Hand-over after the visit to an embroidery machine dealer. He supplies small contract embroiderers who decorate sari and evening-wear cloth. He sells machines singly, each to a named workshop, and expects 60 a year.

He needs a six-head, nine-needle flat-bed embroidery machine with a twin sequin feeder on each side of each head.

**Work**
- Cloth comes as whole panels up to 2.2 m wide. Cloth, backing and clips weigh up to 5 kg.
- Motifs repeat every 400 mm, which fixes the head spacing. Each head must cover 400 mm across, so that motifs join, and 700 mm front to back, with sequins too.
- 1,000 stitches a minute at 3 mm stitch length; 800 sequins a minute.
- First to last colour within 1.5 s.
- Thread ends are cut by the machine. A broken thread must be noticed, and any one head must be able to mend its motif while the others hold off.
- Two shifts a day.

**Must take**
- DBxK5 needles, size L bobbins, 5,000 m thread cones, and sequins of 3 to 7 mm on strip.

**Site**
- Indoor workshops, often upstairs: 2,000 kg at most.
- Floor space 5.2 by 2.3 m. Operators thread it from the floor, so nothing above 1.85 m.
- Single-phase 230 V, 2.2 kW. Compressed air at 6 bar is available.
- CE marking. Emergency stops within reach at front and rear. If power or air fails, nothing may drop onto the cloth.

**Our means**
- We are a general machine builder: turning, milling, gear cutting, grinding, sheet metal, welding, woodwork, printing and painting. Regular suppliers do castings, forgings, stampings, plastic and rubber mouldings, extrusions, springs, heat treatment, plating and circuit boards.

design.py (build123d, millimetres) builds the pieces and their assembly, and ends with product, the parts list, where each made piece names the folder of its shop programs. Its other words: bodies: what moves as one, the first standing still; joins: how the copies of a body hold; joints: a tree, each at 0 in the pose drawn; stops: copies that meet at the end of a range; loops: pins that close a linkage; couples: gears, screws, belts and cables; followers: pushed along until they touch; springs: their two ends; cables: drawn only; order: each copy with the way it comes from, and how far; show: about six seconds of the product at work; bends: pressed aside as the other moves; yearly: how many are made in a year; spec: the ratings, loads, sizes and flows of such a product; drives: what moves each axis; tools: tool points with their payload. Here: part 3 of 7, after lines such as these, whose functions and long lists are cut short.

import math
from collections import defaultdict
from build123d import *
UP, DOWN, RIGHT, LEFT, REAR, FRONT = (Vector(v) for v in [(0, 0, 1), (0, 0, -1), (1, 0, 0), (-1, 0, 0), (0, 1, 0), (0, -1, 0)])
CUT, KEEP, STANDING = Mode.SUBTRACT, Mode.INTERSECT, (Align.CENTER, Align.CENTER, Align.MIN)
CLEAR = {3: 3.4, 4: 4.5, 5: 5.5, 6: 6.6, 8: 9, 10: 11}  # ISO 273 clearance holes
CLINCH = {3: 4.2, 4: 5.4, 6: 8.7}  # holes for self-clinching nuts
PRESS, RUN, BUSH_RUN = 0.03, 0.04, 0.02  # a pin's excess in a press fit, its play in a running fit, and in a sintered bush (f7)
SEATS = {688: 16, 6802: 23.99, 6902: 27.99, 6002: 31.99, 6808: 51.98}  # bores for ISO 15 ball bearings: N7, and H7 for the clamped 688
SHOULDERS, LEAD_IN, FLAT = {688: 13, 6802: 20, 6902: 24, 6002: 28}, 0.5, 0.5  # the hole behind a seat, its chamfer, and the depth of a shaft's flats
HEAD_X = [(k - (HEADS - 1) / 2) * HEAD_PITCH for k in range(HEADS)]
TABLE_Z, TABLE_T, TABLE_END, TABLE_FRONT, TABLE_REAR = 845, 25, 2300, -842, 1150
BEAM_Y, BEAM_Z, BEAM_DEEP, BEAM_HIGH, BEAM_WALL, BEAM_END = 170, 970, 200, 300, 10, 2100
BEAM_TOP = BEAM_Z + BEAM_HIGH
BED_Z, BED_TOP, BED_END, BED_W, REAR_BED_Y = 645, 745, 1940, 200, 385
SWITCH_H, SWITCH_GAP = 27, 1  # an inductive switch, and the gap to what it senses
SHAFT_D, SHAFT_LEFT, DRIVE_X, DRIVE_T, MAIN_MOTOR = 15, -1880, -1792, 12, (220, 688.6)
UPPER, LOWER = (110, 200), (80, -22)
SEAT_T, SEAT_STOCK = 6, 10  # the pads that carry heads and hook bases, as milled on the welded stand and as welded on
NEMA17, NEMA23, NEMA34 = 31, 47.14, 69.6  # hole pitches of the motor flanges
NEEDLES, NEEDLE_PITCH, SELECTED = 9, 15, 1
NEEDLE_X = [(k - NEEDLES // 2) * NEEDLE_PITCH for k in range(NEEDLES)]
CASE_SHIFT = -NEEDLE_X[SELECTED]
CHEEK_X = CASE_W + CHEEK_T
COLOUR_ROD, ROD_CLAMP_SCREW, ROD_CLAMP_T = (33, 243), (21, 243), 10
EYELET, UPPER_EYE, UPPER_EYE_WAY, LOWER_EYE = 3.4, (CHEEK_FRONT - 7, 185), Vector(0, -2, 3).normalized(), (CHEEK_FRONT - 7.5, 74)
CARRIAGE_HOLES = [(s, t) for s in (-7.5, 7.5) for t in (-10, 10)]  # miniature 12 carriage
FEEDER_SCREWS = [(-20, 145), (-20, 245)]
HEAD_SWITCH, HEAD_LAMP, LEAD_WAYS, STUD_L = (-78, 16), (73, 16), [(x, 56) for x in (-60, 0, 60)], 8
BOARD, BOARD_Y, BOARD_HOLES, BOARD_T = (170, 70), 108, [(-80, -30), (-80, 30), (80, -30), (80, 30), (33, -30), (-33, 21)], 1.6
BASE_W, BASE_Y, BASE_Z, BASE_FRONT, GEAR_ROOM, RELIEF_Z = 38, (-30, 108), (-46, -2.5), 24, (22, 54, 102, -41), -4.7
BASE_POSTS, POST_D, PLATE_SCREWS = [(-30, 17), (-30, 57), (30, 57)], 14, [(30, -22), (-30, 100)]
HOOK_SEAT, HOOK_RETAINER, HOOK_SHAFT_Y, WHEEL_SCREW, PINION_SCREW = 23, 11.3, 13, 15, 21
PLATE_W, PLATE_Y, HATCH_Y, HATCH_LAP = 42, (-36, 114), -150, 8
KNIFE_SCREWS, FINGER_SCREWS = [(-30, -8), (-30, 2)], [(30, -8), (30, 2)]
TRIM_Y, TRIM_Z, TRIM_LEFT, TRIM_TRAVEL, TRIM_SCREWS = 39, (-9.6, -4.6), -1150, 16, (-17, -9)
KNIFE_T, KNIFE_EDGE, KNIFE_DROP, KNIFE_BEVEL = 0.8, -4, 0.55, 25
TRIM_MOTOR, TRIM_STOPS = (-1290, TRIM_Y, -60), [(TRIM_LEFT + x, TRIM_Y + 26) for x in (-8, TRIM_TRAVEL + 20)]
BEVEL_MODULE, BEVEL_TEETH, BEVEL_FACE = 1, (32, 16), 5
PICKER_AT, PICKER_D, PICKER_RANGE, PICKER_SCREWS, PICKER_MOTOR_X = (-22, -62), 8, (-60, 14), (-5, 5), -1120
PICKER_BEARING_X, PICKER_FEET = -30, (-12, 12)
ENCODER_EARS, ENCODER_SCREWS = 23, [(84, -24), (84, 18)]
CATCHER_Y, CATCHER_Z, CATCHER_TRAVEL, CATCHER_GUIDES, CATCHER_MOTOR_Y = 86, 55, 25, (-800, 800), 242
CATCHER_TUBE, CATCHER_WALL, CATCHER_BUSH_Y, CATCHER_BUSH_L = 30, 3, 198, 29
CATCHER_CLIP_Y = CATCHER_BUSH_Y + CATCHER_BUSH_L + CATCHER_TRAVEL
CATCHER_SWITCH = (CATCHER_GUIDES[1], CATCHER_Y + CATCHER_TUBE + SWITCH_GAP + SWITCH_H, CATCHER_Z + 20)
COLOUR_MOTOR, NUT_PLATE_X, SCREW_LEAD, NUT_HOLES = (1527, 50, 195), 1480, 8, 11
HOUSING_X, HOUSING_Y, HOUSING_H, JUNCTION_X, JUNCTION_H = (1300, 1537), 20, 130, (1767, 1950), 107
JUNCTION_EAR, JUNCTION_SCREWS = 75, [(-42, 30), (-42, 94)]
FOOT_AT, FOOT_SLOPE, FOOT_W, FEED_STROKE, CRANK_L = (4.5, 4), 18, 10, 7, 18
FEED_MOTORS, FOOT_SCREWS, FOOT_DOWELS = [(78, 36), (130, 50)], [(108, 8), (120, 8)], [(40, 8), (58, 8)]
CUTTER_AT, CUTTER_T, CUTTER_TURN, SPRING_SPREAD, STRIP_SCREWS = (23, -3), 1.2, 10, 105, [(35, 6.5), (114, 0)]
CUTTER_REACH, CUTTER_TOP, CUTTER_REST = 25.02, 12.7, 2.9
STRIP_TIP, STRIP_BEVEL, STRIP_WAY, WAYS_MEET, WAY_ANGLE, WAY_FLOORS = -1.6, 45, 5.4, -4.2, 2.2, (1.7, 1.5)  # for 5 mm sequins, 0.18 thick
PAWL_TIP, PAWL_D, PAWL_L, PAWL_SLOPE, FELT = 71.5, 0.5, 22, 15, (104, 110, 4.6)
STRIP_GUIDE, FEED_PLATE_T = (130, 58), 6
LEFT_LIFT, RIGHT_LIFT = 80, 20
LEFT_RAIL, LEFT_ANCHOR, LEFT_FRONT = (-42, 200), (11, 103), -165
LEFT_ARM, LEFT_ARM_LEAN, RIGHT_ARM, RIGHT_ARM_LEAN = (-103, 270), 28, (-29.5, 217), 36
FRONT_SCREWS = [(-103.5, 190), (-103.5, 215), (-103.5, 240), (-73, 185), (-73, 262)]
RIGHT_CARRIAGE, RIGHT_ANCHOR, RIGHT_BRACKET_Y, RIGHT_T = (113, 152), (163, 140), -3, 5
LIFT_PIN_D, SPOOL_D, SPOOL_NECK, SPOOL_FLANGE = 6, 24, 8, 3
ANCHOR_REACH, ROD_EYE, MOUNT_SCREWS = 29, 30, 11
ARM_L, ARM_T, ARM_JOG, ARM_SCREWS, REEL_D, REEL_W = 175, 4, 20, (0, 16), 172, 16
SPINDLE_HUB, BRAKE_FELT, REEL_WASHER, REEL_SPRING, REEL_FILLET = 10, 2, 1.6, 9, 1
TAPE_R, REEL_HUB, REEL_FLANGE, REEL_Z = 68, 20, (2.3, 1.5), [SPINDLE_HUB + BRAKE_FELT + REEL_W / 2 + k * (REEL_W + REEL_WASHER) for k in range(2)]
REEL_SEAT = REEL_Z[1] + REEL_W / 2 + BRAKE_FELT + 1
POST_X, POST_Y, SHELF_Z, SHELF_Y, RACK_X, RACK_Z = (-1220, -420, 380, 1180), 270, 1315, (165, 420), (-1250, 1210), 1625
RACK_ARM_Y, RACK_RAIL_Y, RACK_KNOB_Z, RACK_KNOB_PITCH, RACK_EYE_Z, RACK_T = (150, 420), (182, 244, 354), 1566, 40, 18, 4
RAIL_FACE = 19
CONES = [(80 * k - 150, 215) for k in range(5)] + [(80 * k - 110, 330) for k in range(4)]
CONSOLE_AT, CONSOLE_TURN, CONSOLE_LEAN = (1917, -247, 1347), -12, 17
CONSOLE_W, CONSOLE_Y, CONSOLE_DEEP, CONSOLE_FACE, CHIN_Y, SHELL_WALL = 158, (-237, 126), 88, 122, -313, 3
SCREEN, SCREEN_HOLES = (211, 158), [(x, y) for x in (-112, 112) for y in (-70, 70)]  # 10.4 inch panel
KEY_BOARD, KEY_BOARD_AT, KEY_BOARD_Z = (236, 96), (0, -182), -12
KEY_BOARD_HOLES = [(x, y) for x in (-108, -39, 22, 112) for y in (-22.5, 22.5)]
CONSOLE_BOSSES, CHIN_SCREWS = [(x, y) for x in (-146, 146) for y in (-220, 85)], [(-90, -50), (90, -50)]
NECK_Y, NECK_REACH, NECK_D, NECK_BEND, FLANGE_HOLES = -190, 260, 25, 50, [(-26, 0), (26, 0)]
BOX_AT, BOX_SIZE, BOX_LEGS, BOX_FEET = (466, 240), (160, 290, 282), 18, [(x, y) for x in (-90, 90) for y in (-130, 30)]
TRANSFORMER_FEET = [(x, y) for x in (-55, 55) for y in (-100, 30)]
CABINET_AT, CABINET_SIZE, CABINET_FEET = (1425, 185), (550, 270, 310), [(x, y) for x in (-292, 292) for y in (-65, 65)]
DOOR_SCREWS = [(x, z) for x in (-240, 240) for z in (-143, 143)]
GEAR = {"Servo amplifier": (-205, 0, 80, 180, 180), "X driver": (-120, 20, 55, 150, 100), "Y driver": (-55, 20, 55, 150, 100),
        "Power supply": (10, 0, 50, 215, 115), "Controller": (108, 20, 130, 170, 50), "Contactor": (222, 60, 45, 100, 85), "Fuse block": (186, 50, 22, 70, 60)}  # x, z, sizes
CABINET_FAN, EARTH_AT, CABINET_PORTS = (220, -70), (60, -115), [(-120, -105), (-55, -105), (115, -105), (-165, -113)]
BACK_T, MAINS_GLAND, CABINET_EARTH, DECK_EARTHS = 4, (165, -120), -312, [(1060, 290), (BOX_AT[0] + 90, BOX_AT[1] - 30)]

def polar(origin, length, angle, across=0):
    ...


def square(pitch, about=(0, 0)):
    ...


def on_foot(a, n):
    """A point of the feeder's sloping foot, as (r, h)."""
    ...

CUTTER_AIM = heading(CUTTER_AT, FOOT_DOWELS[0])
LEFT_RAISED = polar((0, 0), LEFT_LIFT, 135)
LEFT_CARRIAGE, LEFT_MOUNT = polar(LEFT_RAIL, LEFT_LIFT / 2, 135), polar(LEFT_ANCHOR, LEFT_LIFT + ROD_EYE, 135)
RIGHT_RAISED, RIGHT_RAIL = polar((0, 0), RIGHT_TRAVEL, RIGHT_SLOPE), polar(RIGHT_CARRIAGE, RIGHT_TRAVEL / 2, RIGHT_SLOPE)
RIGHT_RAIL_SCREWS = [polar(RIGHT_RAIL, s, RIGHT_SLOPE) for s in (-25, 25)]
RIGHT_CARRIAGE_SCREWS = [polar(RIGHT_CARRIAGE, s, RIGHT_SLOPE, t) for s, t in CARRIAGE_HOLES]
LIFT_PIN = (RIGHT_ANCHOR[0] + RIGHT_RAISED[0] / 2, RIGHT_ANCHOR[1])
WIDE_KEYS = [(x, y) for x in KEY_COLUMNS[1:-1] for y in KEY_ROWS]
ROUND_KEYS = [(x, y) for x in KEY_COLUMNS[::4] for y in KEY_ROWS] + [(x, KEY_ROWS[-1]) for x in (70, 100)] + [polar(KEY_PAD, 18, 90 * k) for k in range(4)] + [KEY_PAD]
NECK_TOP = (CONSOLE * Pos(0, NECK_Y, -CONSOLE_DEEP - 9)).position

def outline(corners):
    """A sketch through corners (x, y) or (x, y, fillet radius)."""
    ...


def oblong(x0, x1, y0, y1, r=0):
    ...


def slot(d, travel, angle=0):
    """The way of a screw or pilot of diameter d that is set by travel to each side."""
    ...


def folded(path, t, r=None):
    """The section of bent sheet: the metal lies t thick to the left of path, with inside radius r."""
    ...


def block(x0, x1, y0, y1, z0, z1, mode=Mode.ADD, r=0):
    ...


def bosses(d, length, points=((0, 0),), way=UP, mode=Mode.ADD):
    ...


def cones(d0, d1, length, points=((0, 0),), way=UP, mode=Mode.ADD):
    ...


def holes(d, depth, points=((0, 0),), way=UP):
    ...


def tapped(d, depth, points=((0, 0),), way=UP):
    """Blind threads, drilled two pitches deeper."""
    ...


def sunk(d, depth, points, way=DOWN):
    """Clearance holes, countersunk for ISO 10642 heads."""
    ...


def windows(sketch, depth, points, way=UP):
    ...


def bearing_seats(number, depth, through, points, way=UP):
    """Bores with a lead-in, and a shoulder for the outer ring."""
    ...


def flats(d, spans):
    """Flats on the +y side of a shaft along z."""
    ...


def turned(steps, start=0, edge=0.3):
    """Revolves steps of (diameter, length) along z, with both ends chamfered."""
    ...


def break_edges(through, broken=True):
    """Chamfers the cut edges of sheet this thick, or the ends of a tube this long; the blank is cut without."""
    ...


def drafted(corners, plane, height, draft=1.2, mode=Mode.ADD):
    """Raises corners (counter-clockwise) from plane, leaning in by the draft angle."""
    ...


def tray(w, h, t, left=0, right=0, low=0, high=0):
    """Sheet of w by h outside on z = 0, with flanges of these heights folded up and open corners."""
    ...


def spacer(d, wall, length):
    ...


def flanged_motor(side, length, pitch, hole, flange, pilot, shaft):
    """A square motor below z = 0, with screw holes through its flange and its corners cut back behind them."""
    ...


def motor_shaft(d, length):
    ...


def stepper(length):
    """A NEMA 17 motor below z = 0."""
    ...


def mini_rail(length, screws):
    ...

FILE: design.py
def make_pretensioner():
    with BuildPart() as p:
        revolve(Plane.XZ * outline([(0, -STUD_L), (2, -STUD_L), (2, 0), (8.5, 0), (8.5, 4), (4, 5), (4, 10), (7, 11), (5.5, 25), (0, 25)]), Axis.Z)
    return p.part


def make_head_switch():
    with BuildPart() as p:
        turned([(6, 12), (9, 2), (3, 10)], -12)
    return p.part


def make_head_lamp():
    with BuildPart() as p:
        turned([(6, 10), (7.5, 1), (5, 2)], -10, 0.8)
    return p.part


# ==== Hook base and trimmer
def base_blank(stock=0):
    """The hook base as it is cast, parted at its top."""
    w, x, (y0, y1) = BASE_W + 2, GEAR_ROOM[0] - 2, BASE_Y
    with BuildPart() as p:
        drafted([(-w - 1, y0, 4), (-x, y0, 4), (-x, BASE_FRONT - 1 - stock, 4), (x, BASE_FRONT - 1 - stock, 4), (x, y0, 4), (w + 1, y0, 4), (w + 1, y1, 4), (-w - 1, y1, 4)],
                Plane.XY.offset(BASE_Z[1] + stock), BASE_Z[0] - BASE_Z[1] - 2 * stock)
    return p.part


def make_hook_base():
    w, y0, y1, floor = GEAR_ROOM
    with BuildPart() as p:
        add(base_blank())
        block(-BASE_W, BASE_W, -40, 120, -50, 0, KEEP)
        block(-w - 1, w + 1, -40, BASE_FRONT, -50, 0, CUT, r=5.5)
        block(-w, w, y0, y1, floor, 0, CUT, r=5.5)
        block(-50, 50, 10, 50, RELIEF_Z, 0, CUT)
        block(-50, 50, TRIM_Y - 5.1, TRIM_Y + 5.1, TRIM_Z[0] - 0.05, 0, CUT)
        block(-50, 0, -14, 10, BASE_Z[1] - KNIFE_T, 0, CUT)  # seat of the fixed knife
        block(0, 50, -14, 10, -11, 0, CUT)  # seat of the retaining finger
        bearing_seats(688, HOOK_SEAT, y0 - BASE_FRONT, [(0, BASE_FRONT, LOWER[1])], REAR)
        tapped(3, 7, [(HOOK_RETAINER, BASE_FRONT, LOWER[1])], REAR)
        for s in (-1, 1):
            bearing_seats(6802, 5, BASE_W - w, [(s * BASE_W, *LOWER)], LEFT * s)
        holes(6.2, 50, BASE_POSTS, DOWN)  # wide, to set the base to its needle
        holes(10.2, 18, BASE_POSTS, DOWN)
        tapped(3, 7, [(x, y, BASE_Z[1]) for x, y in PLATE_SCREWS] + [(x, y, BASE_Z[1] - KNIFE_T) for x, y in KNIFE_SCREWS] + [(x, y, -11) for x, y in FINGER_SCREWS], DOWN)
        tapped(3, 7, [(BASE_W, LOWER[0] + ENCODER_EARS, LOWER[1])], LEFT)
    return p.part


def make_hook_pad():
    with BuildPart() as p:
        block(-40, 40, -45, 68, 0, SEAT_T, r=5)
        holes(CLEAR[5], SEAT_T, BASE_POSTS)
        holes(4, SEAT_T, [(PICKER_BEARING_X, PICKER_AT[0] + y) for y in PICKER_FEET])
    return p.part


def make_hook_post():
    high = TABLE_Z + BASE_Z[0] - BED_TOP - SEAT_T
    with BuildPart() as p:
        turned([(POST_D, high)])
        holes(CLEAR[5], high)
    return p.part


def bevel_gear(teeth, mate, phase):
    r, depth = BEVEL_MODULE * teeth / 2, BEVEL_MODULE * mate / 2
    cone, slant = math.atan2(r, depth), math.hypot(r, depth)
    spur, inner, pressure = r / math.cos(cone), 1 - BEVEL_FACE / slant, math.radians(20)

    def flank(rise):
        """Radius and depth of the heel at this height over the pitch cone, and half the tooth's angle there."""
        roll = math.acos(min(1, spur * math.cos(pressure) / (spur + rise)))
        half = (math.pi * BEVEL_MODULE / 4 - 0.03) / spur + math.tan(pressure) - pressure - math.tan(roll) + roll
        return r + rise * math.cos(cone), depth - rise * math.sin(cone), math.degrees(half / math.cos(cone))
    rows = [flank(BEVEL_MODULE * rise) for rise in (-1.25, 0, 1)]
    tooth = [(a / z, -half) for a, z, half in rows] + [(a / z, half) for a, z, half in rows[::-1]]
    (root, back, _), (tip, crest, _) = rows[0], rows[-1]
    toe, heel = ([(*polar((0, 0), z * k, phase + 360 * n / teeth + a), z) for n in range(teeth) for k, a in tooth] for z in (crest * inner - 0.1, back))
    flanks = [(toe[k - 1], toe[k], heel[k], heel[k - 1]) for k in range(len(toe))]
    add(Solid(Shell([Face(Wire.make_polygon(corners)) for corners in [toe[::-1], heel, *flanks]])))
    (far, near, _) = flank(2 * BEVEL_MODULE)
    revolve(Plane.XZ * outline([(0, back * inner), (root * inner - 0.1, back * inner), (far * inner, near * inner), (far, near), (root - 0.1, back), (0, back)]), Axis.Z, mode=KEEP)
    return back


def make_bevel_wheel():
    with BuildPart() as p:
        back = bevel_gear(*BEVEL_TEETH, 0)
        bosses(24, 20 - back, [(0, 0, back)])
        holes(SHAFT_D, 20)
        holes(4, 12, [(0, 12, WHEEL_SCREW)], FRONT)
    return p.part


def make_bevel_pinion():
    with BuildPart() as p:
        back = bevel_gear(*BEVEL_TEETH[::-1], 180 / BEVEL_TEETH[1])
        bosses(13, 25 - back, [(0, 0, back)])
        holes(6, 25)
        holes(3, 6.5, [(0, 6.5, PINION_SCREW)], FRONT)
    return p.part


def make_hook_shaft(flat=True):
    screw = LOWER[0] - PINION_SCREW - HOOK_SHAFT_Y
    with BuildPart() as p:
        turned([(8.005, 42), (5.98, 12)])  # k5 for the 688 bearings
        flats(5.98, [(screw - 2.5, screw + 2.5)] * flat)
    return p.part


def make_hook_spacer():
    """Lies between the outer rings of the hook shaft's bearings."""
    length = HOOK_SEAT - 2 * BEARINGS[688][3]
    with BuildPart() as p:
        turned([(SEATS[688] - 0.1, length)], edge=0.2)
        holes(SHOULDERS[688], length)
    return p.part


def make_picker_shaft():
    with BuildPart() as p:
        turned([(PICKER_D, HEAD_X[-1] + 15 - PICKER_MOTOR_X - 22)], PICKER_MOTOR_X + 22)
        flats(PICKER_D, [(x - 10, x + 10) for x in HEAD_X])
        holes(3, PICKER_D, [(0, PICKER_D / 2, head + x) for head in HEAD_X for x in PICKER_SCREWS], FRONT)
    return p.part


def make_picker():
    """At a trim its two fingers stand at the bobbin case and hold the upper thread's loop, which leaves a long tail in the needle."""
    face, top = FLAT - PICKER_D / 2, LOWER[1] - PICKER_AT[1]
    with BuildPart() as p:
        extrude(Plane.YZ * folded([(face, -5), (face, top), (3, top)], 1), 9, both=True)
        block(-5.5, 5.5, -5, 5, top - 14, top + 2, CUT)
        holes(CLEAR[3], 1, [(x, face, 0) for x in PICKER_SCREWS], FRONT)
    return p.part


def make_picker_bearing():
    foot = BED_TOP + SEAT_T - TABLE_Z - PICKER_AT[1]
    with BuildPart() as p:
        block(-18, 18, foot, 8, -6, 6)
        holes(PICKER_D + 0.1, 12, [(0, 0, -6)])
        holes(CLEAR[4], 8 - foot, [(y, 8, 0) for y in PICKER_FEET], FRONT)
    return p.part


def make_picker_motor_plate():
    with BuildPart() as p:
        block(-24, 24, BED_TOP - TABLE_Z - PICKER_AT[1], 24, 0, 5)
        holes(22.5, 5)  # NEMA 17 pilot
        holes(CLEAR[3], 5, square(NEMA17))
    return p.part


def make_picker_coupling():
    with BuildPart() as p:
        turned([(19, 25)])
        holes(5, 13)
        holes(PICKER_D, 12, [(0, 0, 13)])
        holes(4, 9.5, [(0, 9.5, z) for z in (4, 21)], FRONT)
    return p.part


def make_rotary_hook():
    with BuildPart() as p:
        revolve(Plane.XZ * outline([(4, 22), (8, 22), (8, 13), (16.5, 13), (16.5, 0.6), (13.55, 0.6), (13.55, 2.95), (14.55, 2.95), (14.55, 5.05), (13.55, 5.05), (13.55, 11), (4, 11)]), Axis.Z)
        block(-12, 0, 10, 20, 0, 2.4, CUT)  # the point passes the needle at 201 degrees of the shaft, when the needle has risen 2 mm
        holes(4, 8, [(0, 8, 17.5)], FRONT)
    return p.part


def make_bobbin_basket():
    with BuildPart() as p:
        turned([(22, 2), (27, 10), (29, 2), (27, 5.5)], -9)
        holes(2.6, 8, [(0, 14.5, 0)], FRONT)  # the needle's way
        block(-2.1, 2.1, 10.4, 15, -9, -4, CUT)  # notch for the retaining finger
    return p.part


def make_retaining_finger():
    with BuildPart() as p:
        extrude(outline([(-1.5, -4.6, 0.5), (-1.5, -13.5, 2), (35, -13.5, 2), (35, 7, 2), (24, 7, 2), (20, -9.6, 2), (1.5, -9.6, 1), (1.5, -4.6, 0.5)]), 2)
        holes(CLEAR[3], 2, FINGER_SCREWS)
    return p.part


def make_needle_plate():
    with BuildPart() as p:
        block(-PLATE_W, PLATE_W, *PLATE_Y, BASE_Z[1], 0, r=6)
        holes(2, 2.5, way=DOWN)
        holes(6.5, 2.5, KNIFE_SCREWS, DOWN)
        sunk(3, 2.5, PLATE_SCREWS)
    return p.part


def make_fixed_knife():
    """Set down at its edge, so that it presses on the moving knife."""
    edge = (KNIFE_EDGE, -KNIFE_DROP)
    with BuildPart() as p:
        extrude(Plane.XZ * folded([(-36, 0), (-20, 0), edge], KNIFE_T, 5 * KNIFE_T), 15, both=True)
        extrude(outline([(-35, -13, 2), (-23, -13, 2), (-23, -5, 2), (0, -5), (0, 7), (-35, 7, 2)]), 2, both=True, mode=KEEP)
        holes(CLEAR[3], KNIFE_T, KNIFE_SCREWS)
        extrude(Plane.XZ * outline([edge, (0, 0), (0, 2), polar(edge, 5, 180 - KNIFE_BEVEL)]), 15, both=True, mode=CUT)
    return p.part


def make_moving_knife():
    """Its point parts the threads on the way out, and its barb draws them under the fixed knife."""
    screws = [(x, TRIM_Y, 1) for x in TRIM_SCREWS]
    with BuildPart() as p:
        extrude(outline([(-22, -4, 2), (-10, -4), (-4, -1.5), (-10, 3), (-9, 0.5), (-13, 0.5, 1), (-13, 25, 4), (-4, 33, 2), (-4, 44, 2), (-22, 44, 2)]), 1)
        holes(5.1, 1, screws, DOWN)
        sunk(3, 1, screws)
    return p.part


def make_trimmer_bar():
    t = TRIM_Z[1] - TRIM_Z[0]
    screws = [(0, t / 2, head + x) for head in HEAD_X for x in TRIM_SCREWS]
    with BuildPart() as p:
        block(-5, 5, -t / 2, t / 2, TRIM_LEFT, HEAD_X[-1] + 15)
        holes(3, t, screws, FRONT)
        cones(5, 3, 1, screws, FRONT, CUT)
        sunk(3, t, [(0, t / 2, TRIM_LEFT + 6)], FRONT)
    return p.part


# ==== Drives of the trimmer, the thread catcher and the colour change
def make_screw_motor():
    with BuildPart() as p:
        flanged_motor(56, 56, NEMA23, 4.5, 5, 38.1, 10)
        bosses(54, 16, [(0, 0, -56)], DOWN)  # the encoder's cap
    return p.part


def make_lead_screw():
    with BuildPart() as p:
        motor_shaft(10, 190)
    return p.part


def make_lead_nut():
    with BuildPart() as p:
        turned([(14, 14), (29, 4), (14, 12)], -14)
        holes(10.1, 30, [(0, 0, -14)])
        holes(CLEAR[3], 4, [(s * NUT_HOLES, 0) for s in (-1, 1)])
    return p.part


def screw_motor_plate(stand):
    block(-30, 30, -stand, 30, 0, 6)
    holes(38.4, 6)  # NEMA 23 pilot
    holes(4, 6, square(NEMA23))


def make_tall_motor_plate():
    with BuildPart() as p:
        screw_motor_plate(70)
        tapped(3, 7, [(-30, y, 3) for y in (-55, 10)], RIGHT)
    return p.part


def make_short_motor_plate():
    with BuildPart() as p:
        screw_motor_plate(TABLE_Z + TRIM_MOTOR[2] - BED_TOP)
    return p.part


def nut_seat(t):
    holes(14.2, t)
    holes(3, t, [(s * NUT_HOLES, 0) for s in (-1, 1)])


def make_trimmer_lug():
    """Its toe stands over the home switch when the knives are back."""
    top, sole = TRIM_Z[0] - TRIM_MOTOR[2], BED_TOP + SWITCH_H + SWITCH_GAP - TABLE_Z - TRIM_MOTOR[2]
    with BuildPart() as p:
        extrude(outline([(-35, sole, 3), (32, sole, 3), (32, 0, 5), (5, 28, 5), (5, top), (-5, top), (-5, 28, 5), (-35, -3, 5)]), 12)
        nut_seat(12)
        tapped(3, 7, [(0, top, 6)], FRONT)
    return p.part

def make_colour_lug():
    """Its toe stands over the home switch at the first needle."""
    rod, sole = (COLOUR_ROD[0] - COLOUR_MOTOR[1], COLOUR_ROD[1] - COLOUR_MOTOR[2]), BEAM_Z + SWITCH_H + SWITCH_GAP - TABLE_Z - COLOUR_MOTOR[2]
    with BuildPart() as p:
        extrude(outline([(-15, sole, 3), (6, sole, 3), (32, -14, 3), (32, 8, 5), (rod[0] + 8, rod[1] + 9, 5), (rod[0] - 10, rod[1] + 9, 5)]), 12)
        nut_seat(12)
        holes(8.2, 12, [rod])
    return p.part


def make_colour_rod():
    with BuildPart() as p:
        turned([(8, NUT_PLATE_X + 24 - HEAD_X[0] - CASE_SHIFT + 95)])
    return p.part


def make_collar():
    with BuildPart() as p:
        turned([(16, 8)])
        holes(8, 8)
        holes(4, 8, [(0, 8, 4)], FRONT)
    return p.part


def make_colour_housing():
    w, x, z = HOUSING_X[1] - HOUSING_X[0], sum(HOUSING_X) / 2, BEAM_Z + HOUSING_H / 2 - TABLE_Z
    with BuildPart() as p:
        tray(w, HOUSING_H, 1.5, right=BEAM_Y - HOUSING_Y, high=BEAM_Y - HOUSING_Y)
        holes(CLEAR[3], 1.5, [(x - COLOUR_MOTOR[0] - 3, COLOUR_MOTOR[2] + y - z) for y in (-55, 10)])
        extrude(Plane.YZ.offset(w / 2) * oblong(COLOUR_ROD[1] - z - 5, HOUSING_H, 9, 160, 3), -1.5, mode=CUT)  # the colour rod's way
    return p.part


def make_name_plate():
    with BuildPart() as p:
        block(-93, 93, -60, 60, 0, 1, r=3)
    return p.part


def make_junction_cover():
    """Leads to the colour drive pass under its side wall."""
    w = JUNCTION_X[1] - JUNCTION_X[0]
    with BuildPart() as p:
        extrude(Plane.YZ.offset(2) * folded([(25, 0), (45, 0), (45, JUNCTION_H), (BEAM_Y - 1, JUNCTION_H)], 1.5), w - 14)
        extrude(Plane.XY.offset(10) * folded([(w - 12, 45), (0, 45), (0, BEAM_Y), (-JUNCTION_EAR, BEAM_Y)], 1.5), JUNCTION_H - 12)
        holes(CLEAR[4], 1.5, [(20, 33), (w - 30, 33)])
        holes(CLEAR[4], 1.5, [(x, BEAM_Y, z) for x, z in JUNCTION_SCREWS], FRONT)
    return p.part


def make_junction_block():
    with BuildPart() as p:
        eared_box(120, 50, 45, 70)
    return p.part


def eared_box(w, h, deep, screws):
    """A bought unit with a screw ear at each end of its x."""
    block(-w / 2, w / 2, -h / 2, h / 2, 0, deep, r=2)
    block(-screws - 6, screws + 6, -10, 10, 0, 2, r=2)
    holes(CLEAR[4], 2, [(-screws, 0), (screws, 0)])


def make_catcher_bar():
    half = CATCHER_TUBE / 2
    with BuildPart() as p:
        for w, mode in ((half, Mode.ADD), (half - CATCHER_WALL, CUT)):
            block(-w, w, -w, w, HEAD_X[0] - 15, HEAD_X[-1] + 15, mode)
        holes(14.2, CATCHER_TUBE, [(half, 0, 0)], LEFT)
        holes(3, CATCHER_WALL, [(half, 0, s * NUT_HOLES) for s in (-1, 1)], LEFT)
        holes(CLEAR[5], CATCHER_WALL, [(half, 0, x) for x in CATCHER_GUIDES], LEFT)
        holes(9.5, CATCHER_WALL, [(-half, 0, x) for x in CATCHER_GUIDES], RIGHT)
        holes(3, CATCHER_WALL, [(-half, z, x + 3) for x in HEAD_X for z in (2, 9)], RIGHT)
    return p.part


def make_thread_catcher():
    with BuildPart() as p:
        extrude(Plane.YZ.offset(-0.5) * folded([(20, 29), (52, 29), (CATCHER_Y, 48), (CATCHER_Y, 68)], 1), 7)
        extrude(Pos(0, 0, 28) * outline([(-1, 19), (4, 19), (-0.3, 23.5), (2.5, 22.5, 0.5), (2.5, 27, 1), (-1, 31)]), 3, mode=CUT)  # point and barb
        holes(CLEAR[3], 1, [(3, CATCHER_Y, CATCHER_Z + z) for z in (2, 9)], FRONT)
    return p.part


def make_catcher_guide():
    with BuildPart() as p:
        turned([(10, CATCHER_CLIP_Y - CATCHER_Y - CATCHER_TUBE), (8, 1.05), (10, 4)], edge=0.5)  # DIN 6799 groove
        tapped(5, 11)
    return p.part


def make_catcher_hanger():
    with BuildPart() as p:
        extrude(outline([(-16, -16, 12), (16, -16, 12), (16, BEAM_Z - TABLE_Z - CATCHER_Z), (-16, BEAM_Z - TABLE_Z - CATCHER_Z)]), 12)
        holes(19 + RUN, 12)
    return p.part


def make_switch_post():
    with BuildPart() as p:
        block(-8, 8, -8, 8, 0, CATCHER_BUSH_Y + 8 - CATCHER_SWITCH[1])
        tapped(4, 9)
    return p.part


def make_catcher_bush():
    with BuildPart() as p:
        turned([(19, CATCHER_BUSH_L)])
        holes(10 + RUN, CATCHER_BUSH_L)
    return p.part


# ==== Sequin feeders
def make_feeder_foot():
    with BuildPart() as p:
        block(18, 126, -FOOT_W, FOOT_W, 2, 14)
        block(18, 28, -FOOT_W, -5.3, -6, 2)  # the cutter's pivot lies level with its edge
        block(10, 102, -2.6, 2.6, 2, 14, CUT, r=2.55)  # way of the two feed rods
        block(62, 100, -3.3, 3.3, 2, 14, CUT, r=2.55)  # and of their pawls
        block(*FELT[:2], -FOOT_W, FOOT_W, 2, FELT[2], CUT)
        holes(2.98, 2 * FOOT_W, [(a, -FOOT_W, n) for a, n in FOOT_DOWELS + [CUTTER_AT]], REAR)
        holes(CLEAR[3], 2 * FOOT_W, [(a, -FOOT_W, n) for a, n in FOOT_SCREWS], REAR)
        tapped(3, 7, [(a, w, 2) for a, w in STRIP_SCREWS])
    return p.part


def make_strip_plate(ground=True):
    """Two ways lead the strips, one over the other, to its tip. This is the fixed blade, and is set up to the cutter in its screw holes.

    Each size of sequin from 3 to 7 mm has a plate of its own."""
    half, edge = [(STRIP_TIP, 2.5), (STRIP_TIP + 1, 2.5), (2, 5), (28.5, 5, 1), (31, 9.8, 1), (126, 9.8, 1)], (STRIP_TIP, WAY_FLOORS[1])
    with BuildPart() as p:
        extrude(outline([(a, -w, *r) for a, w, *r in half] + half[::-1]), 2)
        for s, floor in zip((1, -1), WAY_FLOORS):
            windows(Rot(0, 0, s * WAY_ANGLE) * oblong(0, 140, -STRIP_WAY / 2, STRIP_WAY / 2), 1, [(WAYS_MEET, 0, floor)])
        holes(CLEAR[3], 2, STRIP_SCREWS)
        if ground:
            extrude(Plane.XZ * outline([edge, (STRIP_TIP, -1), polar(edge, 3, -STRIP_BEVEL)]), 10, both=True, mode=CUT)
    return p.part


def make_strip_brake():
    """Holds both strips while a pawl goes back."""
    with BuildPart() as p:
        block(*FELT[:2], FELT[2] - 4, FELT[2], -FOOT_W, FOOT_W)
    return p.part


def make_feed_pawl():
    """Its end drops into a sequin's hole and pushes; going back, it rides out."""
    with BuildPart() as p:
        bosses(PAWL_D, PAWL_L)
    return p.part


def feed_rod(motor, tail):
    """A blade with two guide slots and a fork for the crank's pin; its nose keeps the strips down."""
    a, n = motor[0] + FEED_STROKE / 2, motor[1] - CRANK_L
    prongs = [(a + 5.5, n + 4, 1), (a + 2.05, n + 4, 0.5), (a + 2.05, n - 3, 1.5), (a - 2.05, n - 3, 1.5), (a - 2.05, n + 4, 0.5), (a - 5.5, n + 4, 1)]
    extrude(outline([(11, 2.3, 1), (20, 2.3, 1), (24, 3.6, 1), *tail[0], *prongs, *tail[1], (30, 12.4, 10), (11, 6, 1)]), 2.5)
    windows(oblong(-1.6, FEED_STROKE + 1.6, -1.6, 1.6, 1.5), 2.5, FOOT_DOWELS)


def make_short_feed_rod():
    with BuildPart() as p:
        feed_rod(FEED_MOTORS[0], ([(95, 3.6, 2), (95, 12.4, 2), (87, 12.4, 2)], [(76, 12.4, 2)]))
    return p.part


def make_long_feed_rod():
    with BuildPart() as p:
        feed_rod(FEED_MOTORS[1], ([(96, 3.6, 3), (102, 21, 3), (139, 22, 3)], [(128, 29, 2), (96, 28, 5), (90, 12.4, 3)]))
    return p.part


def make_feed_crank():
    with BuildPart() as p:
        extrude(outline([(-7, -6, 5), (CRANK_L + 3.5, -3.2, 3), (CRANK_L + 3.5, 3.2, 3), (-7, 6, 5)]), 6)
        bosses(4, 6, [(CRANK_L, 0, 6)])
        holes(5, 6)
        holes(3, 7, [(-7, 0, 3)], RIGHT)
    return p.part


def make_sequin_cutter():
    """The needle clamp strikes its cross blade 1.4 past the tip of the strip plate; the dowel that ends its swing leaves it 0.9 more."""
    side, face, aim = FOOT_W + 0.1 + CUTTER_T, -CUTTER_REACH - CUTTER_T, FOOT_SLOPE + CUTTER_AIM - CUTTER_REST
    with BuildPart() as p:
        extrude(Plane.XZ * folded([(25, side), (face, side), (face, -5)], CUTTER_T, 2.5), 25, both=True)
        extrude(outline([(-27, 0), (-20, 0), (-2, -4.2, 5), (3.9, -4.6, 4), (23, 11, 4), (16, 23, 4), (1, CUTTER_TOP, 5), (-27, CUTTER_TOP)]), 15, both=True, mode=KEEP)
        block(-27, -24, 3.5, CUTTER_TOP, -5, 1.6, CUT)  # the needle's way
        holes(4 + RUN, 2, [(0, 0, FOOT_W)])
        holes(6.6, 2, [(*polar((0, 0), math.dist(CUTTER_AT, FOOT_DOWELS[0]), aim - CUTTER_TURN / 2), FOOT_W)])
        holes(1.3, 2, [(*polar((0, 0), 11, aim + SPRING_SPREAD, 2.4), FOOT_W)])
    return p.part


def make_cutter_pin():
    with BuildPart() as p:
        turned([(2.98 + PRESS, 4.5), (4, 3.9), (7, 1.5)], -4.5)
    return p.part


def make_cutter_spring():
    with BuildPart() as p:
        spacer(5.6, 0.6, 2.4)
        bosses(0.6, 22.5, [(0, -2.48, 2)], Vector(math.dist(CUTTER_AT, FOOT_DOWELS[0]), 0.68, 0))
        bosses(0.6, 11.4, [(*polar((0, 0), 0, SPRING_SPREAD, 2.4), 0.4)], Vector(*polar((0, 0), 1, SPRING_SPREAD)))
        bosses(0.56, 1.7, [(*polar((0, 0), 11, SPRING_SPREAD, 2.4), 0.5)], DOWN)
    return p.part


def make_left_feed_motor():
    with BuildPart() as p:
        stepper(40)
        holes(5.1, 40, way=DOWN)
    return p.part


def make_left_feed_shaft():
    with BuildPart() as p:
        turned([(5, 50), (9, 4), (5, 22)], -56)
    return p.part


def make_right_feed_motor():
    with BuildPart() as p:
        stepper(34)
    return p.part


def make_feed_knob():
    with BuildPart() as p:
        turned([(22, 13)], edge=1)
        holes(5, 13)
        holes(4, 11, [(0, 11, 6.5)], FRONT)
    return p.part


def make_strip_guide():
    with BuildPart() as p:
        turned([(11, 1.5), (8, 17), (11, 1.5)])
        holes(CLEAR[4], 20)
    return p.part


def feed_plate(corners):
    """The plate that carries the foot and both motors."""
    motors = [on_foot(*m) for m in FEED_MOTORS]
    extrude(outline(corners), FEED_PLATE_T)
    holes(22.3, FEED_PLATE_T, motors)  # NEMA 17 pilot
    holes(CLEAR[3], FEED_PLATE_T, [c for m in motors for c in square(NEMA17, m)[:2]])
    holes(3, FEED_PLATE_T, [on_foot(*c) for c in FOOT_SCREWS])
    holes(4, FEED_PLATE_T, [STRIP_GUIDE])


def make_left_feed_plate():
    front = LEFT_RAISED[0] - LEFT_FRONT
    with BuildPart() as p:
        feed_plate([(*on_foot(50, 2), 2), (*on_foot(130, 2), 4), (138, 60, 4), (136, 114, 4), (front, 114), (front, 218, 1), (90, 218, 4), (82, 110, 20), (43, 86, 4), (43, 40, 4)])
        tapped(3, 7, [(front, z - LEFT_RAISED[1], FEED_PLATE_T / 2) for _, z in FRONT_SCREWS[3:]], LEFT)
    return p.part


def make_right_feed_plate():
    def lowered(x, z):
        return x - NEEDLE_X[-1] - RIGHT_RAISED[0], z - RIGHT_LIFT
    with BuildPart() as p:
        feed_plate([(*on_foot(22, 2), 2), (*on_foot(160, 2), 5), (156, 96, 8), (142, 112, 8), (142, 160, 4), (70, 160, 3), (70, 178, 3), (28, 178, 3), (28, 102, 3), (43, 96, 3), (43, 40, 5), (24, 26, 3)])
        holes(3, FEED_PLATE_T, [lowered(*p) for p in RIGHT_RAIL_SCREWS])
        sunk(4, FEED_PLATE_T, [lowered(*LIFT_PIN)], UP)
        holes(CLEAR[5], FEED_PLATE_T, [(r, h) for r in (82, 130) for h in (122, 136, 150)])
        windows(slot(4.5, 16, 37), FEED_PLATE_T, [(76, 107)])
    return p.part


def make_left_bracket():
    with BuildPart() as p:
        extrude(outline([(20, 92, 5), (20, 116, 5), (10, 130, 5), (10, 170, 10), (-10, 254, 5), (-86, 256, 5), (-96, 238, 5), (-30, 160, 10), (-28, 125, 10), (0, 92, 5)]), 6)
        holes(CLEAR[4], 6, FEEDER_SCREWS)
        holes(3, 6, [polar(LEFT_RAIL, s, 135) for s in (-50, 0, 50)])
        sunk(4, 6, [(*LEFT_ANCHOR, 6)])
    return p.part


def make_left_side_plate():
    with BuildPart() as p:
        extrude(outline([(LEFT_FRONT, 176), (-90, 176, 5), (-70, 156, 4), (-38, 188, 4), (-44, 228, 8), (-92, 268, 10), (-104, 294, 4), (-122, 290, 4), (-130, 254, 8), (LEFT_FRONT, 254)]), 5)
        holes(CLEAR[3], 5, [polar(LEFT_CARRIAGE, s, 135, t) for s, t in CARRIAGE_HOLES])
        holes(4, 5, [polar(LEFT_MOUNT, -5, 135, s * MOUNT_SCREWS) for s in (-1, 1)] + [polar(LEFT_ARM, s, 90 + LEFT_ARM_LEAN) for s in ARM_SCREWS])
        tapped(3, 7, [(LEFT_FRONT, z, 2.5) for _, z in FRONT_SCREWS[:3]], RIGHT)
    return p.part


def make_left_front_plate():
    with BuildPart() as p:
        extrude(outline([(-113, 174, 2), (-69, 174, 2), (-69, 158, 2), (-54, 158, 2), (-54, 281, 2), (-86, 281, 2), (-86, 254, 2), (-113, 254, 2)]), 5)
        sunk(3, 5, [(x, z, 5) for x, z in FRONT_SCREWS])
    return p.part


def make_right_bracket():
    x, y = CHEEK_X, RIGHT_BRACKET_Y
    with BuildPart() as p:
        extrude(Pos(0, 0, 135) * folded([(182, y), (x, y), (x, -50)], RIGHT_T, 6), 128)
        extrude(Plane.XZ * outline([(130, 130), (190, 130), (190, 156), (130, 156, 3)]), 10, mode=CUT)
        extrude(Plane.XZ * outline([(128, 174, 3), (190, 174), (190, 270), (128, 270)]), 10, mode=CUT)
        holes(CLEAR[3], RIGHT_T, [(across, y, z) for across, z in RIGHT_CARRIAGE_SCREWS], FRONT)
        holes(CLEAR[5], RIGHT_T, [(RIGHT_CARRIAGE[0], y, 200 + 16 * k) for k in range(4)], FRONT)
        holes(4, RIGHT_T, [(RIGHT_ANCHOR[0] + s * MOUNT_SCREWS, y, RIGHT_ANCHOR[1] + ROD_EYE - 5) for s in (-1, 1)], FRONT)
        holes(CLEAR[4], RIGHT_T, [(x, *c) for c in FEEDER_SCREWS], RIGHT)
        holes(4, RIGHT_T, [(x, *polar(RIGHT_ARM, s, 90 + RIGHT_ARM_LEAN)) for s in ARM_SCREWS], RIGHT)
    return p.part


def make_left_lift_rail():
    with BuildPart() as p:
        mini_rail(120, (-50, -25, 0, 25, 50))
    return p.part


def make_right_lift_rail():
    with BuildPart() as p:
        mini_rail(70, (-25, 0, 25))
    return p.part


def air_cylinder(stroke):
    """A 16 mm pen cylinder below z = 0 with an M10 x 1 nose and two elbow fittings."""
    turned([(18, 10), (17, stroke + 26), (18, 10), (10, 9)], -stroke - 46)
    bosses(8, 10, [(0, 8, z) for z in (-5, -stroke - 41)], REAR)
    holes(5.06, 25, [(0, 0, -16)])
    holes(15.06, stroke + 8, [(0, 0, -16)], DOWN)


def piston_rod(stroke):
    """Drawn in, with the middle of its M5 end ROD_EYE from the cylinder's shoulder."""
    turned([(15, 8), (5, stroke + 16 + ROD_EYE + 6)], -stroke - 24)


def make_left_cylinder():
    with BuildPart() as p:
        air_cylinder(LEFT_LIFT)
    return p.part


def make_left_piston_rod():
    with BuildPart() as p:
        piston_rod(LEFT_LIFT)
    return p.part


def make_right_cylinder():
    with BuildPart() as p:
        air_cylinder(RIGHT_LIFT)
    return p.part


def make_right_piston_rod():
    with BuildPart() as p:
        piston_rod(RIGHT_LIFT)
    return p.part


def make_cylinder_mount():
    with BuildPart() as p:
        block(-16, 16, -11, 9, -10, 0, r=1)
        holes(10, 10, way=DOWN)
        holes(CLEAR[4], 20, [(s * MOUNT_SCREWS, 9, -5) for s in (-1, 1)], FRONT)
    return p.part


def make_rod_anchor():
    """The piston rod screws into it, which sets the height of the lowered feeder."""
    with BuildPart() as p:
        turned([(12, ANCHOR_REACH + 6)])
        tapped(4, 8)
        holes(5, 12, [(-6, 0, ANCHOR_REACH)], RIGHT)
    return p.part


def make_lift_pin():
    """Stands on the right feed plate; its tip slides sideways in the spool's groove as the feeder rises."""
    shoulder, tip = ANCHOR_REACH - SPOOL_D / 2 - 1, ANCHOR_REACH - SPOOL_NECK / 2 - 0.5
    with BuildPart() as p:
        turned([(12, shoulder), (LIFT_PIN_D, tip - shoulder)], edge=0.5)
        tapped(4, 8)
    return p.part


def make_lift_spool():
    """Screws onto the upright piston rod, which sets the height of the lowered feeder."""
    groove = LIFT_PIN_D + 0.1
    with BuildPart() as p:
        turned([(SPOOL_D, SPOOL_FLANGE), (SPOOL_NECK, groove), (SPOOL_D, SPOOL_FLANGE)], -groove / 2 - SPOOL_FLANGE)
        holes(5, groove + 2 * SPOOL_FLANGE, [(0, 0, -groove / 2 - SPOOL_FLANGE)])
    return p.part


def make_reel_arm():
    with BuildPart() as p:
        extrude(Plane.XZ * folded([(-10, 0), (42, 0), (ARM_L - 26, ARM_JOG), (ARM_L + 10, ARM_JOG)], ARM_T, 5), 10, both=True)
        block(-10, ARM_L + 10, -10, 10, -1, 30, KEEP, r=6)
        sunk(4, ARM_T, [(s, 0, ARM_T) for s in ARM_SCREWS])
        holes(CLEAR[4], ARM_T, [(ARM_L, 0, ARM_JOG)])
    return p.part


def make_reel_spindle():
    with BuildPart() as p:
        turned([(14, SPINDLE_HUB), (7.97, math.ceil(REEL_SEAT + REEL_SPRING))])
        tapped(4, 8)
    return p.part


def make_reel_spring():
    with BuildPart() as p:
        spacer(11, 0.8, REEL_SPRING)
    return p.part


def make_reel():
    rim, half = REEL_D / 2, REEL_W / 2
    side = [(4.3, half, 0), (6.3, half, 0), (6.5, 1, REEL_FILLET), (REEL_HUB - 2.2, 1, REEL_FILLET), (REEL_HUB - 2, half, REEL_FILLET + 2),
            (rim, half, 0), (rim, half - REEL_FLANGE[1], 0), (REEL_HUB, half - REEL_FLANGE[0], REEL_FILLET)]
    with BuildPart() as p:
        revolve(Plane.XZ * outline([(4.15, 0), *side, *[(r, -z, corner) for r, z, corner in side[::-1]]]), Axis.Z)
        window = outline([(24, 0, 3), (68, -23, 5), (74, 0, 60), (68, 23, 5)])
        extrude([(Rot(0, 0, 60 * k) * window).face() for k in range(6)], half, both=True, mode=CUT)
    return p.part


def make_sequin_tape():
    with BuildPart() as p:
        spacer(2 * TAPE_R, TAPE_R - REEL_HUB, 5)
    return p.part


def make_lift_valves():
    with BuildPart() as p:
        eared_box(50, 44, 30, 32)
    return p.part


def make_air_regulator():
    with BuildPart() as p:
        block(-40, 40, -10, 10, 0, 3, r=3)
        block(-22, 22, -22, 22, 0, 48, r=4)
        bosses(36, 85, [(0, -22, 26)], FRONT)
        bosses(30, 40, [(0, 22, 26)], REAR)
        bosses(40, 20, [(0, 0, 48)])
        holes(CLEAR[5], 3, [(-32, 0), (32, 0)])
    return p.part


# ==== Thread rack
def make_shelf_spacer():
    with BuildPart() as p:
        spacer(25, 4, SHELF_Z - RACK_T - BEAM_TOP)
    return p.part


def make_cone_shelf(broken=True):
    with BuildPart() as p:
        extrude(Plane.YZ.offset(RACK_X[0]) * folded([(SHELF_Y[1], -20), (SHELF_Y[1], 0), (SHELF_Y[0], 0), (SHELF_Y[0], -20)], RACK_T, 5), RACK_X[1] - RACK_X[0])
        break_edges(RACK_T, broken)
        holes(CLEAR[10], RACK_T, [(x, POST_Y) for x in POST_X], DOWN)
        holes(4, RACK_T, [(head + x, y) for head in HEAD_X for x, y in CONES], DOWN)
    return p.part


def make_spool_pin():
    with BuildPart() as p:
        turned([(4, 6), (12, 90)], -6, 0.5)
    return p.part


def thread_cone(high, top):
    revolve(Plane.XZ * outline([(6.2, 0), (27, 0), (top + 8, high - 12, 5), (top - 2, high - 9), (top - 3, high), (6.2, high)]), Axis.Z)


def make_thread_cone():
    with BuildPart() as p:
        thread_cone(115, 16)
    return p.part


def make_tall_thread_cone():
    with BuildPart() as p:
        thread_cone(150, 15)
    return p.part


def make_rack_post():
    with BuildPart() as p:
        turned([(20, RACK_Z - SHELF_Z)])
        tapped(10, 20)
        tapped(6, 12, [(0, 0, RACK_Z - SHELF_Z)], DOWN)
    return p.part


def make_rack_arm():
    with BuildPart() as p:
        block(-10, 10, -10, 10, *RACK_ARM_Y)
        holes(CLEAR[6], 20, [(0, -10, POST_Y)], REAR)
        tapped(4, 8, [(0, -10, y) for y in RACK_RAIL_Y], REAR)
    return p.part


RACK_EYES = [head + RACK_KNOB_PITCH * (k - NEEDLES // 2) for head in HEAD_X for k in range(NEEDLES)]


def rack_rail(drop, broken):
    """An angle under the arms, with an eye for each thread."""
    extrude(Plane.YZ.offset(RACK_X[0]) * folded([(10, 0), (-RAIL_FACE, 0), (-RAIL_FACE, -drop)], RACK_T, 5), RACK_X[1] - RACK_X[0])
    break_edges(RACK_T, broken)
    holes(CLEAR[4], RACK_T, [(x, 0) for x in POST_X], DOWN)
    holes(EYELET, RACK_T, [(x, -RAIL_FACE, -RACK_EYE_Z) for x in RACK_EYES], REAR)


def make_tensioner_rail(broken=True):
    with BuildPart() as p:
        rack_rail(70, broken)
        holes(4, RACK_T, [(x, -RAIL_FACE, RACK_KNOB_Z - RACK_Z) for x in RACK_EYES], REAR)
    return p.part


def make_eye_rail(broken=True):
    with BuildPart() as p:
        rack_rail(26, broken)
    return p.part


# ==== Console
def console_body(inset):
    """An arched outline, with a flat face that falls away to both flanks."""
    w, face, (low, high) = CONSOLE_W - inset, CONSOLE_FACE - inset / 4, CONSOLE_Y
    with BuildPart() as p:
        extrude(Pos(0, 0, -CONSOLE_DEEP) * outline([(-w, low + inset, 12 - inset), (w, low + inset, 12 - inset), (w, high - 22 - inset, 16 - inset), (0, high + 14 - inset, 560), (-w, high - 22 - inset, 16 - inset)]), CONSOLE_DEEP)
        extrude(Plane.XZ * outline([(-w - 1, -100), (w + 1, -100), (w + 1, -22 - inset, 12 - inset), (face + 4, -inset, 14 - inset), (-face - 4, -inset, 14 - inset), (-w - 1, -22 - inset, 12 - inset)]), 300, both=True, mode=KEEP)
    return p.part


def make_console_shell():
    board = [(KEY_BOARD_AT[0] + x, KEY_BOARD_AT[1] + y) for x, y in KEY_BOARD_HOLES]
    with BuildPart() as p:
        add(console_body(0))
        add(console_body(SHELL_WALL), mode=CUT)
        for points, z, top in ((CONSOLE_BOSSES, -CONSOLE_DEEP, -17), (SCREEN_HOLES, -12, -2), (board, KEY_BOARD_Z, -2)):
            bosses(8, top - z, [(x, y, z) for x, y in points])
            holes(2.3, 9, [(x, y, z) for x, y in points])
        windows(oblong(-SCREEN[0] / 2, SCREEN[0] / 2, -SCREEN[1] / 2, SCREEN[1] / 2, 2), SHELL_WALL, [(0, 0)], DOWN)
        windows(oblong(-11.3, 11.3, -6.3, 6.3, 3), SHELL_WALL, WIDE_KEYS, DOWN)
        holes(15.6, SHELL_WALL, ROUND_KEYS, DOWN)
        holes(3.2, SHELL_WALL, [(x, CONSOLE_Y[0], z) for x, z in CHIN_SCREWS], REAR)
        holes(20, SHELL_WALL, [(0, CONSOLE_Y[0], -50)], REAR)
    return p.part


def make_console_chin():
    """Houses the disk drive under the keys."""
    top = CONSOLE_Y[0]
    with BuildPart() as p:
        for inset, mode in ((0, Mode.ADD), (SHELL_WALL, CUT)):
            w = CONSOLE_FACE + 4 - inset
            extrude(Pos(0, 0, inset - CONSOLE_DEEP) * outline([(-w, top), (-w, CHIN_Y + 24 + inset, 12 - inset), (0, CHIN_Y - 14 + inset, 330), (w, CHIN_Y + 24 + inset, 12 - inset), (w, top)]), CONSOLE_DEEP - 2 * inset, mode=mode)
            if not inset:
                fillet(p.edges().group_by(Axis.Z)[-1].filter_by(lambda e: e.center().Y < top - 1), 5)
        for x, z in CHIN_SCREWS:
            block(x - 5, x + 5, top - 12, top, 1 - CONSOLE_DEEP, z + 5)
        holes(2.3, 10, [(x, top, z) for x, z in CHIN_SCREWS], FRONT)
        block(-52, 52, top - 42, top - 16, -CONSOLE_DEEP, SHELL_WALL - CONSOLE_DEEP, CUT)  # 3.5 inch drive bay
    return p.part


def make_disk_drive():
    with BuildPart() as p:
        block(-52, 52, -13, 13, 0, 80)
        block(-55, 55, -15, 15, -3, 0, r=1)
        block(-46, 46, -2, 2, -3, -1, CUT)
    return p.part


def make_console_back(broken=True):
    w, (low, high) = CONSOLE_W, CONSOLE_Y
    with BuildPart() as p:
        extrude(outline([(-w, low, 12), (w, low, 12), (w, high - 22, 16), (0, high + 14, 560), (-w, high - 22, 16)]), -3)
        break_edges(3, broken)
        holes(3.2, 3, CONSOLE_BOSSES, DOWN)
        holes(CLINCH[6], 3, [(x, NECK_Y) for x, _ in FLANGE_HOLES], DOWN)
        holes(22, 3, [(0, NECK_Y + 50)], DOWN)
    return p.part


def make_display():
    with BuildPart() as p:
        block(-107, 107, -84, 84, -12, -SHELL_WALL)
        block(-118, 118, -84, 84, -14, -12, r=3)
        block(-90, 90, -60, 60, -34, -14, r=3)
        holes(3.2, 2, [(x, y, -14) for x, y in SCREEN_HOLES])
    return p.part


def make_key_board():
    with BuildPart() as p:
        block(-KEY_BOARD[0] / 2, KEY_BOARD[0] / 2, -KEY_BOARD[1] / 2, KEY_BOARD[1] / 2, 0, BOARD_T)
        holes(3.2, BOARD_T, KEY_BOARD_HOLES)
    return p.part


def make_wide_key():
    with BuildPart() as p:
        block(-3, 3, -3, 3, 0, 7)
        block(-11, 11, -6, 6, 7, 14, r=3)
    return p.part


def make_round_key():
    with BuildPart() as p:
        block(-3, 3, -3, 3, 0, 7)
        turned([(15, 7)], 7, 0.8)
    return p.part


NECK_RISE = NECK_TOP.Z - BEAM_Z - 6 - NECK_REACH * math.tan(math.radians(CONSOLE_LEAN))
NECK_RUN = NECK_REACH / math.cos(math.radians(CONSOLE_LEAN))


def make_console_neck():
    with BuildPart() as p:
        with BuildLine(Plane.XZ):
            FilletPolyline((0, 0), (0, NECK_RISE), polar((0, NECK_RISE), NECK_RUN, CONSOLE_LEAN), radius=NECK_BEND)
        with BuildSketch():
            Circle(NECK_D / 2)
            Circle(NECK_D / 2 - 3, mode=CUT)
        sweep()
    return p.part


def make_neck_flange():
    with BuildPart() as p:
        block(-35, 35, -22, 22, 0, 6, r=12)
        holes(CLEAR[6], 6, FLANGE_HOLES)
        holes(15, 6)
    return p.part


# ==== Transformer box and control cabinet
def louvres(columns, rows, w, t, z=0, way=UP):
    windows(oblong(-w / 2, w / 2, -2, 2, 1), t, [(x, y, z) for x in columns for y in rows], way)


def make_box_end():
    with BuildPart() as p:
        tray(BOX_SIZE[0] - 3, BOX_SIZE[2], 1.5, left=18, right=18, high=18)
        louvres((-40, 40), [y + 8 * k for y in (-72, 8) for k in range(8)], 24, 1.5)
        holes(CLINCH[3], 1.5, [(0, BOX_SIZE[2] / 2, 11)], FRONT)
    return p.part


def make_box_side():
    high = BOX_SIZE[2] + BOX_LEGS
    with BuildPart() as p:
        tray(BOX_SIZE[1], high, 1.5, low=21)
        louvres((-70, 70), range(-90, 91, 12), 50, 1.5)
        holes(CLEAR[6], 1.5, [(s * y, -high / 2, 11.5) for s in (-1, 1) for _, y in BOX_FEET[:2]], REAR)
    return p.part


def make_box_lid():
    with BuildPart() as p:
        tray(BOX_SIZE[0] + 7, BOX_SIZE[1], 1.5, left=12, right=12)
        holes(CLEAR[3], 1.5, [(0, s * (BOX_SIZE[1] / 2 - 11)) for s in (-1, 1)])
    return p.part


def make_transformer():
    with BuildPart() as p:
        block(-65, 65, -112, 42, 0, 3, r=4)
        block(-40, 40, -110, 40, 3, 150)
        block(-62, 62, -80, 10, 35, 120, r=18)
        holes(CLEAR[6], 3, TRANSFORMER_FEET)
    return p.part


def make_cabinet_shell():
    w, deep, high = CABINET_SIZE
    with BuildPart() as p:
        extrude(Plane.XZ * folded([(-w / 2, deep), (-w / 2, 0), (w / 2, 0), (w / 2, deep)], 1.5), high / 2, both=True)
        louvres((-215, -185, -155), range(-100, -59, 8), 20, 1.5)
        holes(22.3, 1.5, [(-w / 2, 60, 100)], RIGHT)  # main switch
    return p.part


def make_cabinet_end():
    w, deep, high = CABINET_SIZE
    with BuildPart() as p:
        tray(w - 3, deep - 1.5, 2, 20, 20, 20, 20)
        holes(CLINCH[4], 2, [(x, (deep - 1.5) / 2, high / 2 - z) for x, z in DOOR_SCREWS[1::2]], FRONT)
    return p.part


def make_cabinet_foot():
    with BuildPart() as p:
        block(-320, 305, -15, 15, 0, 4, r=4)
        holes(4, 4, [(CABINET_EARTH, 0)])
        holes(CLEAR[6], 4, [(x, 0) for x, _ in CABINET_FEET[::2]])
    return p.part


def make_cabinet_back():
    w, _, high = CABINET_SIZE
    with BuildPart() as p:
        block(-w / 2, w / 2, -high / 2, high / 2, -BACK_T, 0, r=3)
        holes(CLEAR[4], BACK_T, DOOR_SCREWS, DOWN)
        holes(4, BACK_T, [(x, z + s * (h / 2 + 8)) for x, z, _, h, _ in GEAR.values() for s in (-1, 1)] + square(71.5, CABINET_FAN)[:2] + [EARTH_AT], DOWN)
        holes(32, BACK_T, CABINET_PORTS, DOWN)
        holes(16, BACK_T, [MAINS_GLAND], DOWN)  # M16 x 1.5
        louvres([CABINET_FAN[0]], [CABINET_FAN[1] + y for y in range(-24, 25, 8)], 56, BACK_T, way=DOWN)
    return p.part


def make_earth_lug():
    with BuildPart() as p:
        block(-4, 12, -4, 4, 0, 1, r=3.5)
        bosses(4, 8, [(8, 0, 2.2)], RIGHT)
        holes(4.3, 1)
    return p.part


def control_gear(name):
    _, _, w, h, deep = GEAR[name]
    eared_box(h, w, deep, h / 2 + 8)
    block(-h / 2 + 8, h / 2 - 8, -6, 6, deep, deep + 10)  # plug-in terminals


def make_servo_amplifier():
    with BuildPart() as p:
        control_gear("Servo amplifier")
    return p.part


def make_frame_driver():
    with BuildPart() as p:
        control_gear("X driver")
    return p.part


def make_power_supply():
    with BuildPart() as p:
        control_gear("Power supply")
    return p.part


def make_controller():
    with BuildPart() as p:
        control_gear("Controller")
    return p.part


def make_contactor():
    with BuildPart() as p:
        control_gear("Contactor")
    return p.part


def make_fuse_block():
    with BuildPart() as p:
        control_gear("Fuse block")
    return p.part


def make_cabinet_fan():
    with BuildPart() as p:
        block(-40, 40, -40, 40, 0, 25, r=4)
        holes(76, 25)
        bosses(32, 22)
        extrude([(Rot(0, 0, 72 * k) * outline([(10, -4), (38.5, -6), (38.5, 6), (10, 4)])).face() for k in range(5)], 3)
        holes(CLEAR[4], 25, square(71.5))
    return p.part


def make_main_switch():
    with BuildPart() as p:
        turned([(22, 26), (44, 6)], -26)
        block(-4, 4, -20, 20, 6, 20, r=3)
    return p.part


def cable_bush(hole, length):
    turned([(hole + 0.4, length), (hole + 6, 3)], -length)
    holes(hole - 5, length + 3, [(0, 0, -length)])


def make_cable_bush():
    with BuildPart() as p:
        cable_bush(32, 8)
    return p.part


def make_lead_bush():
    with BuildPart() as p:
        cable_bush(22, 5)
    return p.part


# ==== Standard parts
def hexagon(across):
    return outline([polar((0, 0), across / math.sqrt(3), 60 * k) for k in range(6)])


def key_socket(across, top, depth):
    extrude(Pos(0, 0, top) * hexagon(across), -depth, mode=CUT)


def make_cap_screw(d, length):
    head, key = {3: (5.5, 2.5), 4: (7, 3), 5: (8.5, 4), 6: (10, 5), 8: (13, 6)}[d]
    with BuildPart() as p:
        turned([(d, length), (head, d)], -length, 0.1 * d)
        key_socket(key, d, 0.55 * d)
    return p.part


def make_button_screw(d, length):
    with BuildPart() as p:
        revolve(Plane.XZ * outline([(0, -length), (d / 2, -length), (d / 2, 0), (0.95 * d, 0), (0.95 * d, 0.1 * d), (0.8 * d, 0.3 * d), (0.4 * d, 0.55 * d), (0, 0.55 * d)]), Axis.Z)
        key_socket(d / 2 + 0.5, 0.55 * d, 0.35 * d)
    return p.part


def make_sunk_screw(d, length):
    with BuildPart() as p:
        revolve(Plane.XZ * outline([(0, -length), (d / 2, -length), (d / 2, -0.62 * d), (1.12 * d, 0), (0, 0)]), Axis.Z)
        key_socket(d / 2 + 0.5, 0, 0.44 * d)
    return p.part


def make_set_screw(d, length):
    with BuildPart() as p:
        turned([(d, length)], -length, 0.1 * d)
        key_socket(d / 2, 0, 0.45 * d)
    return p.part


def make_tapping_screw(d, length):
    with BuildPart() as p:
        revolve(Plane.XZ * outline([(0, -length), (0.1 * d, -length), (d / 2, 0.8 * d - length), (d / 2, 0), (0.95 * d, 0), (0.95 * d, 0.48 * d), (0.62 * d, 0.83 * d), (0, 0.83 * d)]), Axis.Z)
        key_socket(0.7 * d, 0.83 * d, 0.45 * d)
    return p.part


def make_wood_screw(d, length):
    with BuildPart() as p:
        revolve(Plane.XZ * outline([(0, -length), (0.1, -length), (d / 2, 1.2 * d - length), (d / 2, -d / 2), (d, 0), (0, 0)]), Axis.Z)
        key_socket(0.7 * d, 0, 0.4 * d)
    return p.part


def make_nut(d):
    across, high = {8: (13, 6.8), 16: (24, 14.8)}[d]
    with BuildPart() as p:
        extrude(hexagon(across), high)
        revolve(Plane.XZ * outline([(d / 2, 0), (across / 2, 0), (across / 2 + 0.62 * high, high / 2), (across / 2, high), (d / 2, high)]), Axis.Z, mode=KEEP)
    return p.part


def make_clinch_nut(d):
    body, high = {3: (6.3, 1.5), 4: (7.9, 2), 6: (11, 4)}[d]
    with BuildPart() as p:
        bosses(body, high)
        bosses(CLINCH[d], 0.9, way=DOWN)
        holes(d, high + 0.9, [(0, 0, -0.9)])
    return p.part


def make_mains_gland():
    with BuildPart() as p:
        revolve(Plane.XZ * outline([(0, -8), (8, -8), (8, 0), (7.6, 0), (7.6, 5.5), (10.6, 5.5), (10.6, 19), (7.6, 25), (0, 25)]), Axis.Z)
        extrude(hexagon(19), 3.5)
        holes(10, 33, [(0, 0, -8)])
    return p.part


def make_dowel(d, length):
    with BuildPart() as p:
        turned([(d, length)])
    return p.part


def make_stud(d, length):
    with BuildPart() as p:
        turned([(d, length)], -length, 0.8)
    return p.part


def make_e_clip(groove):
    outside, t = {5: (11, 0.7), 6: (12, 0.7), 8: (16, 1)}[groove]
    with BuildPart() as p:
        spacer(outside, (outside - groove) / 2, t)
        block(0, outside, -0.42 * groove, 0.42 * groove, 0, t, CUT)
    return p.part


def make_standoff():
    with BuildPart() as p:
        spacer(4.2, 0.6, 8)
    return p.part
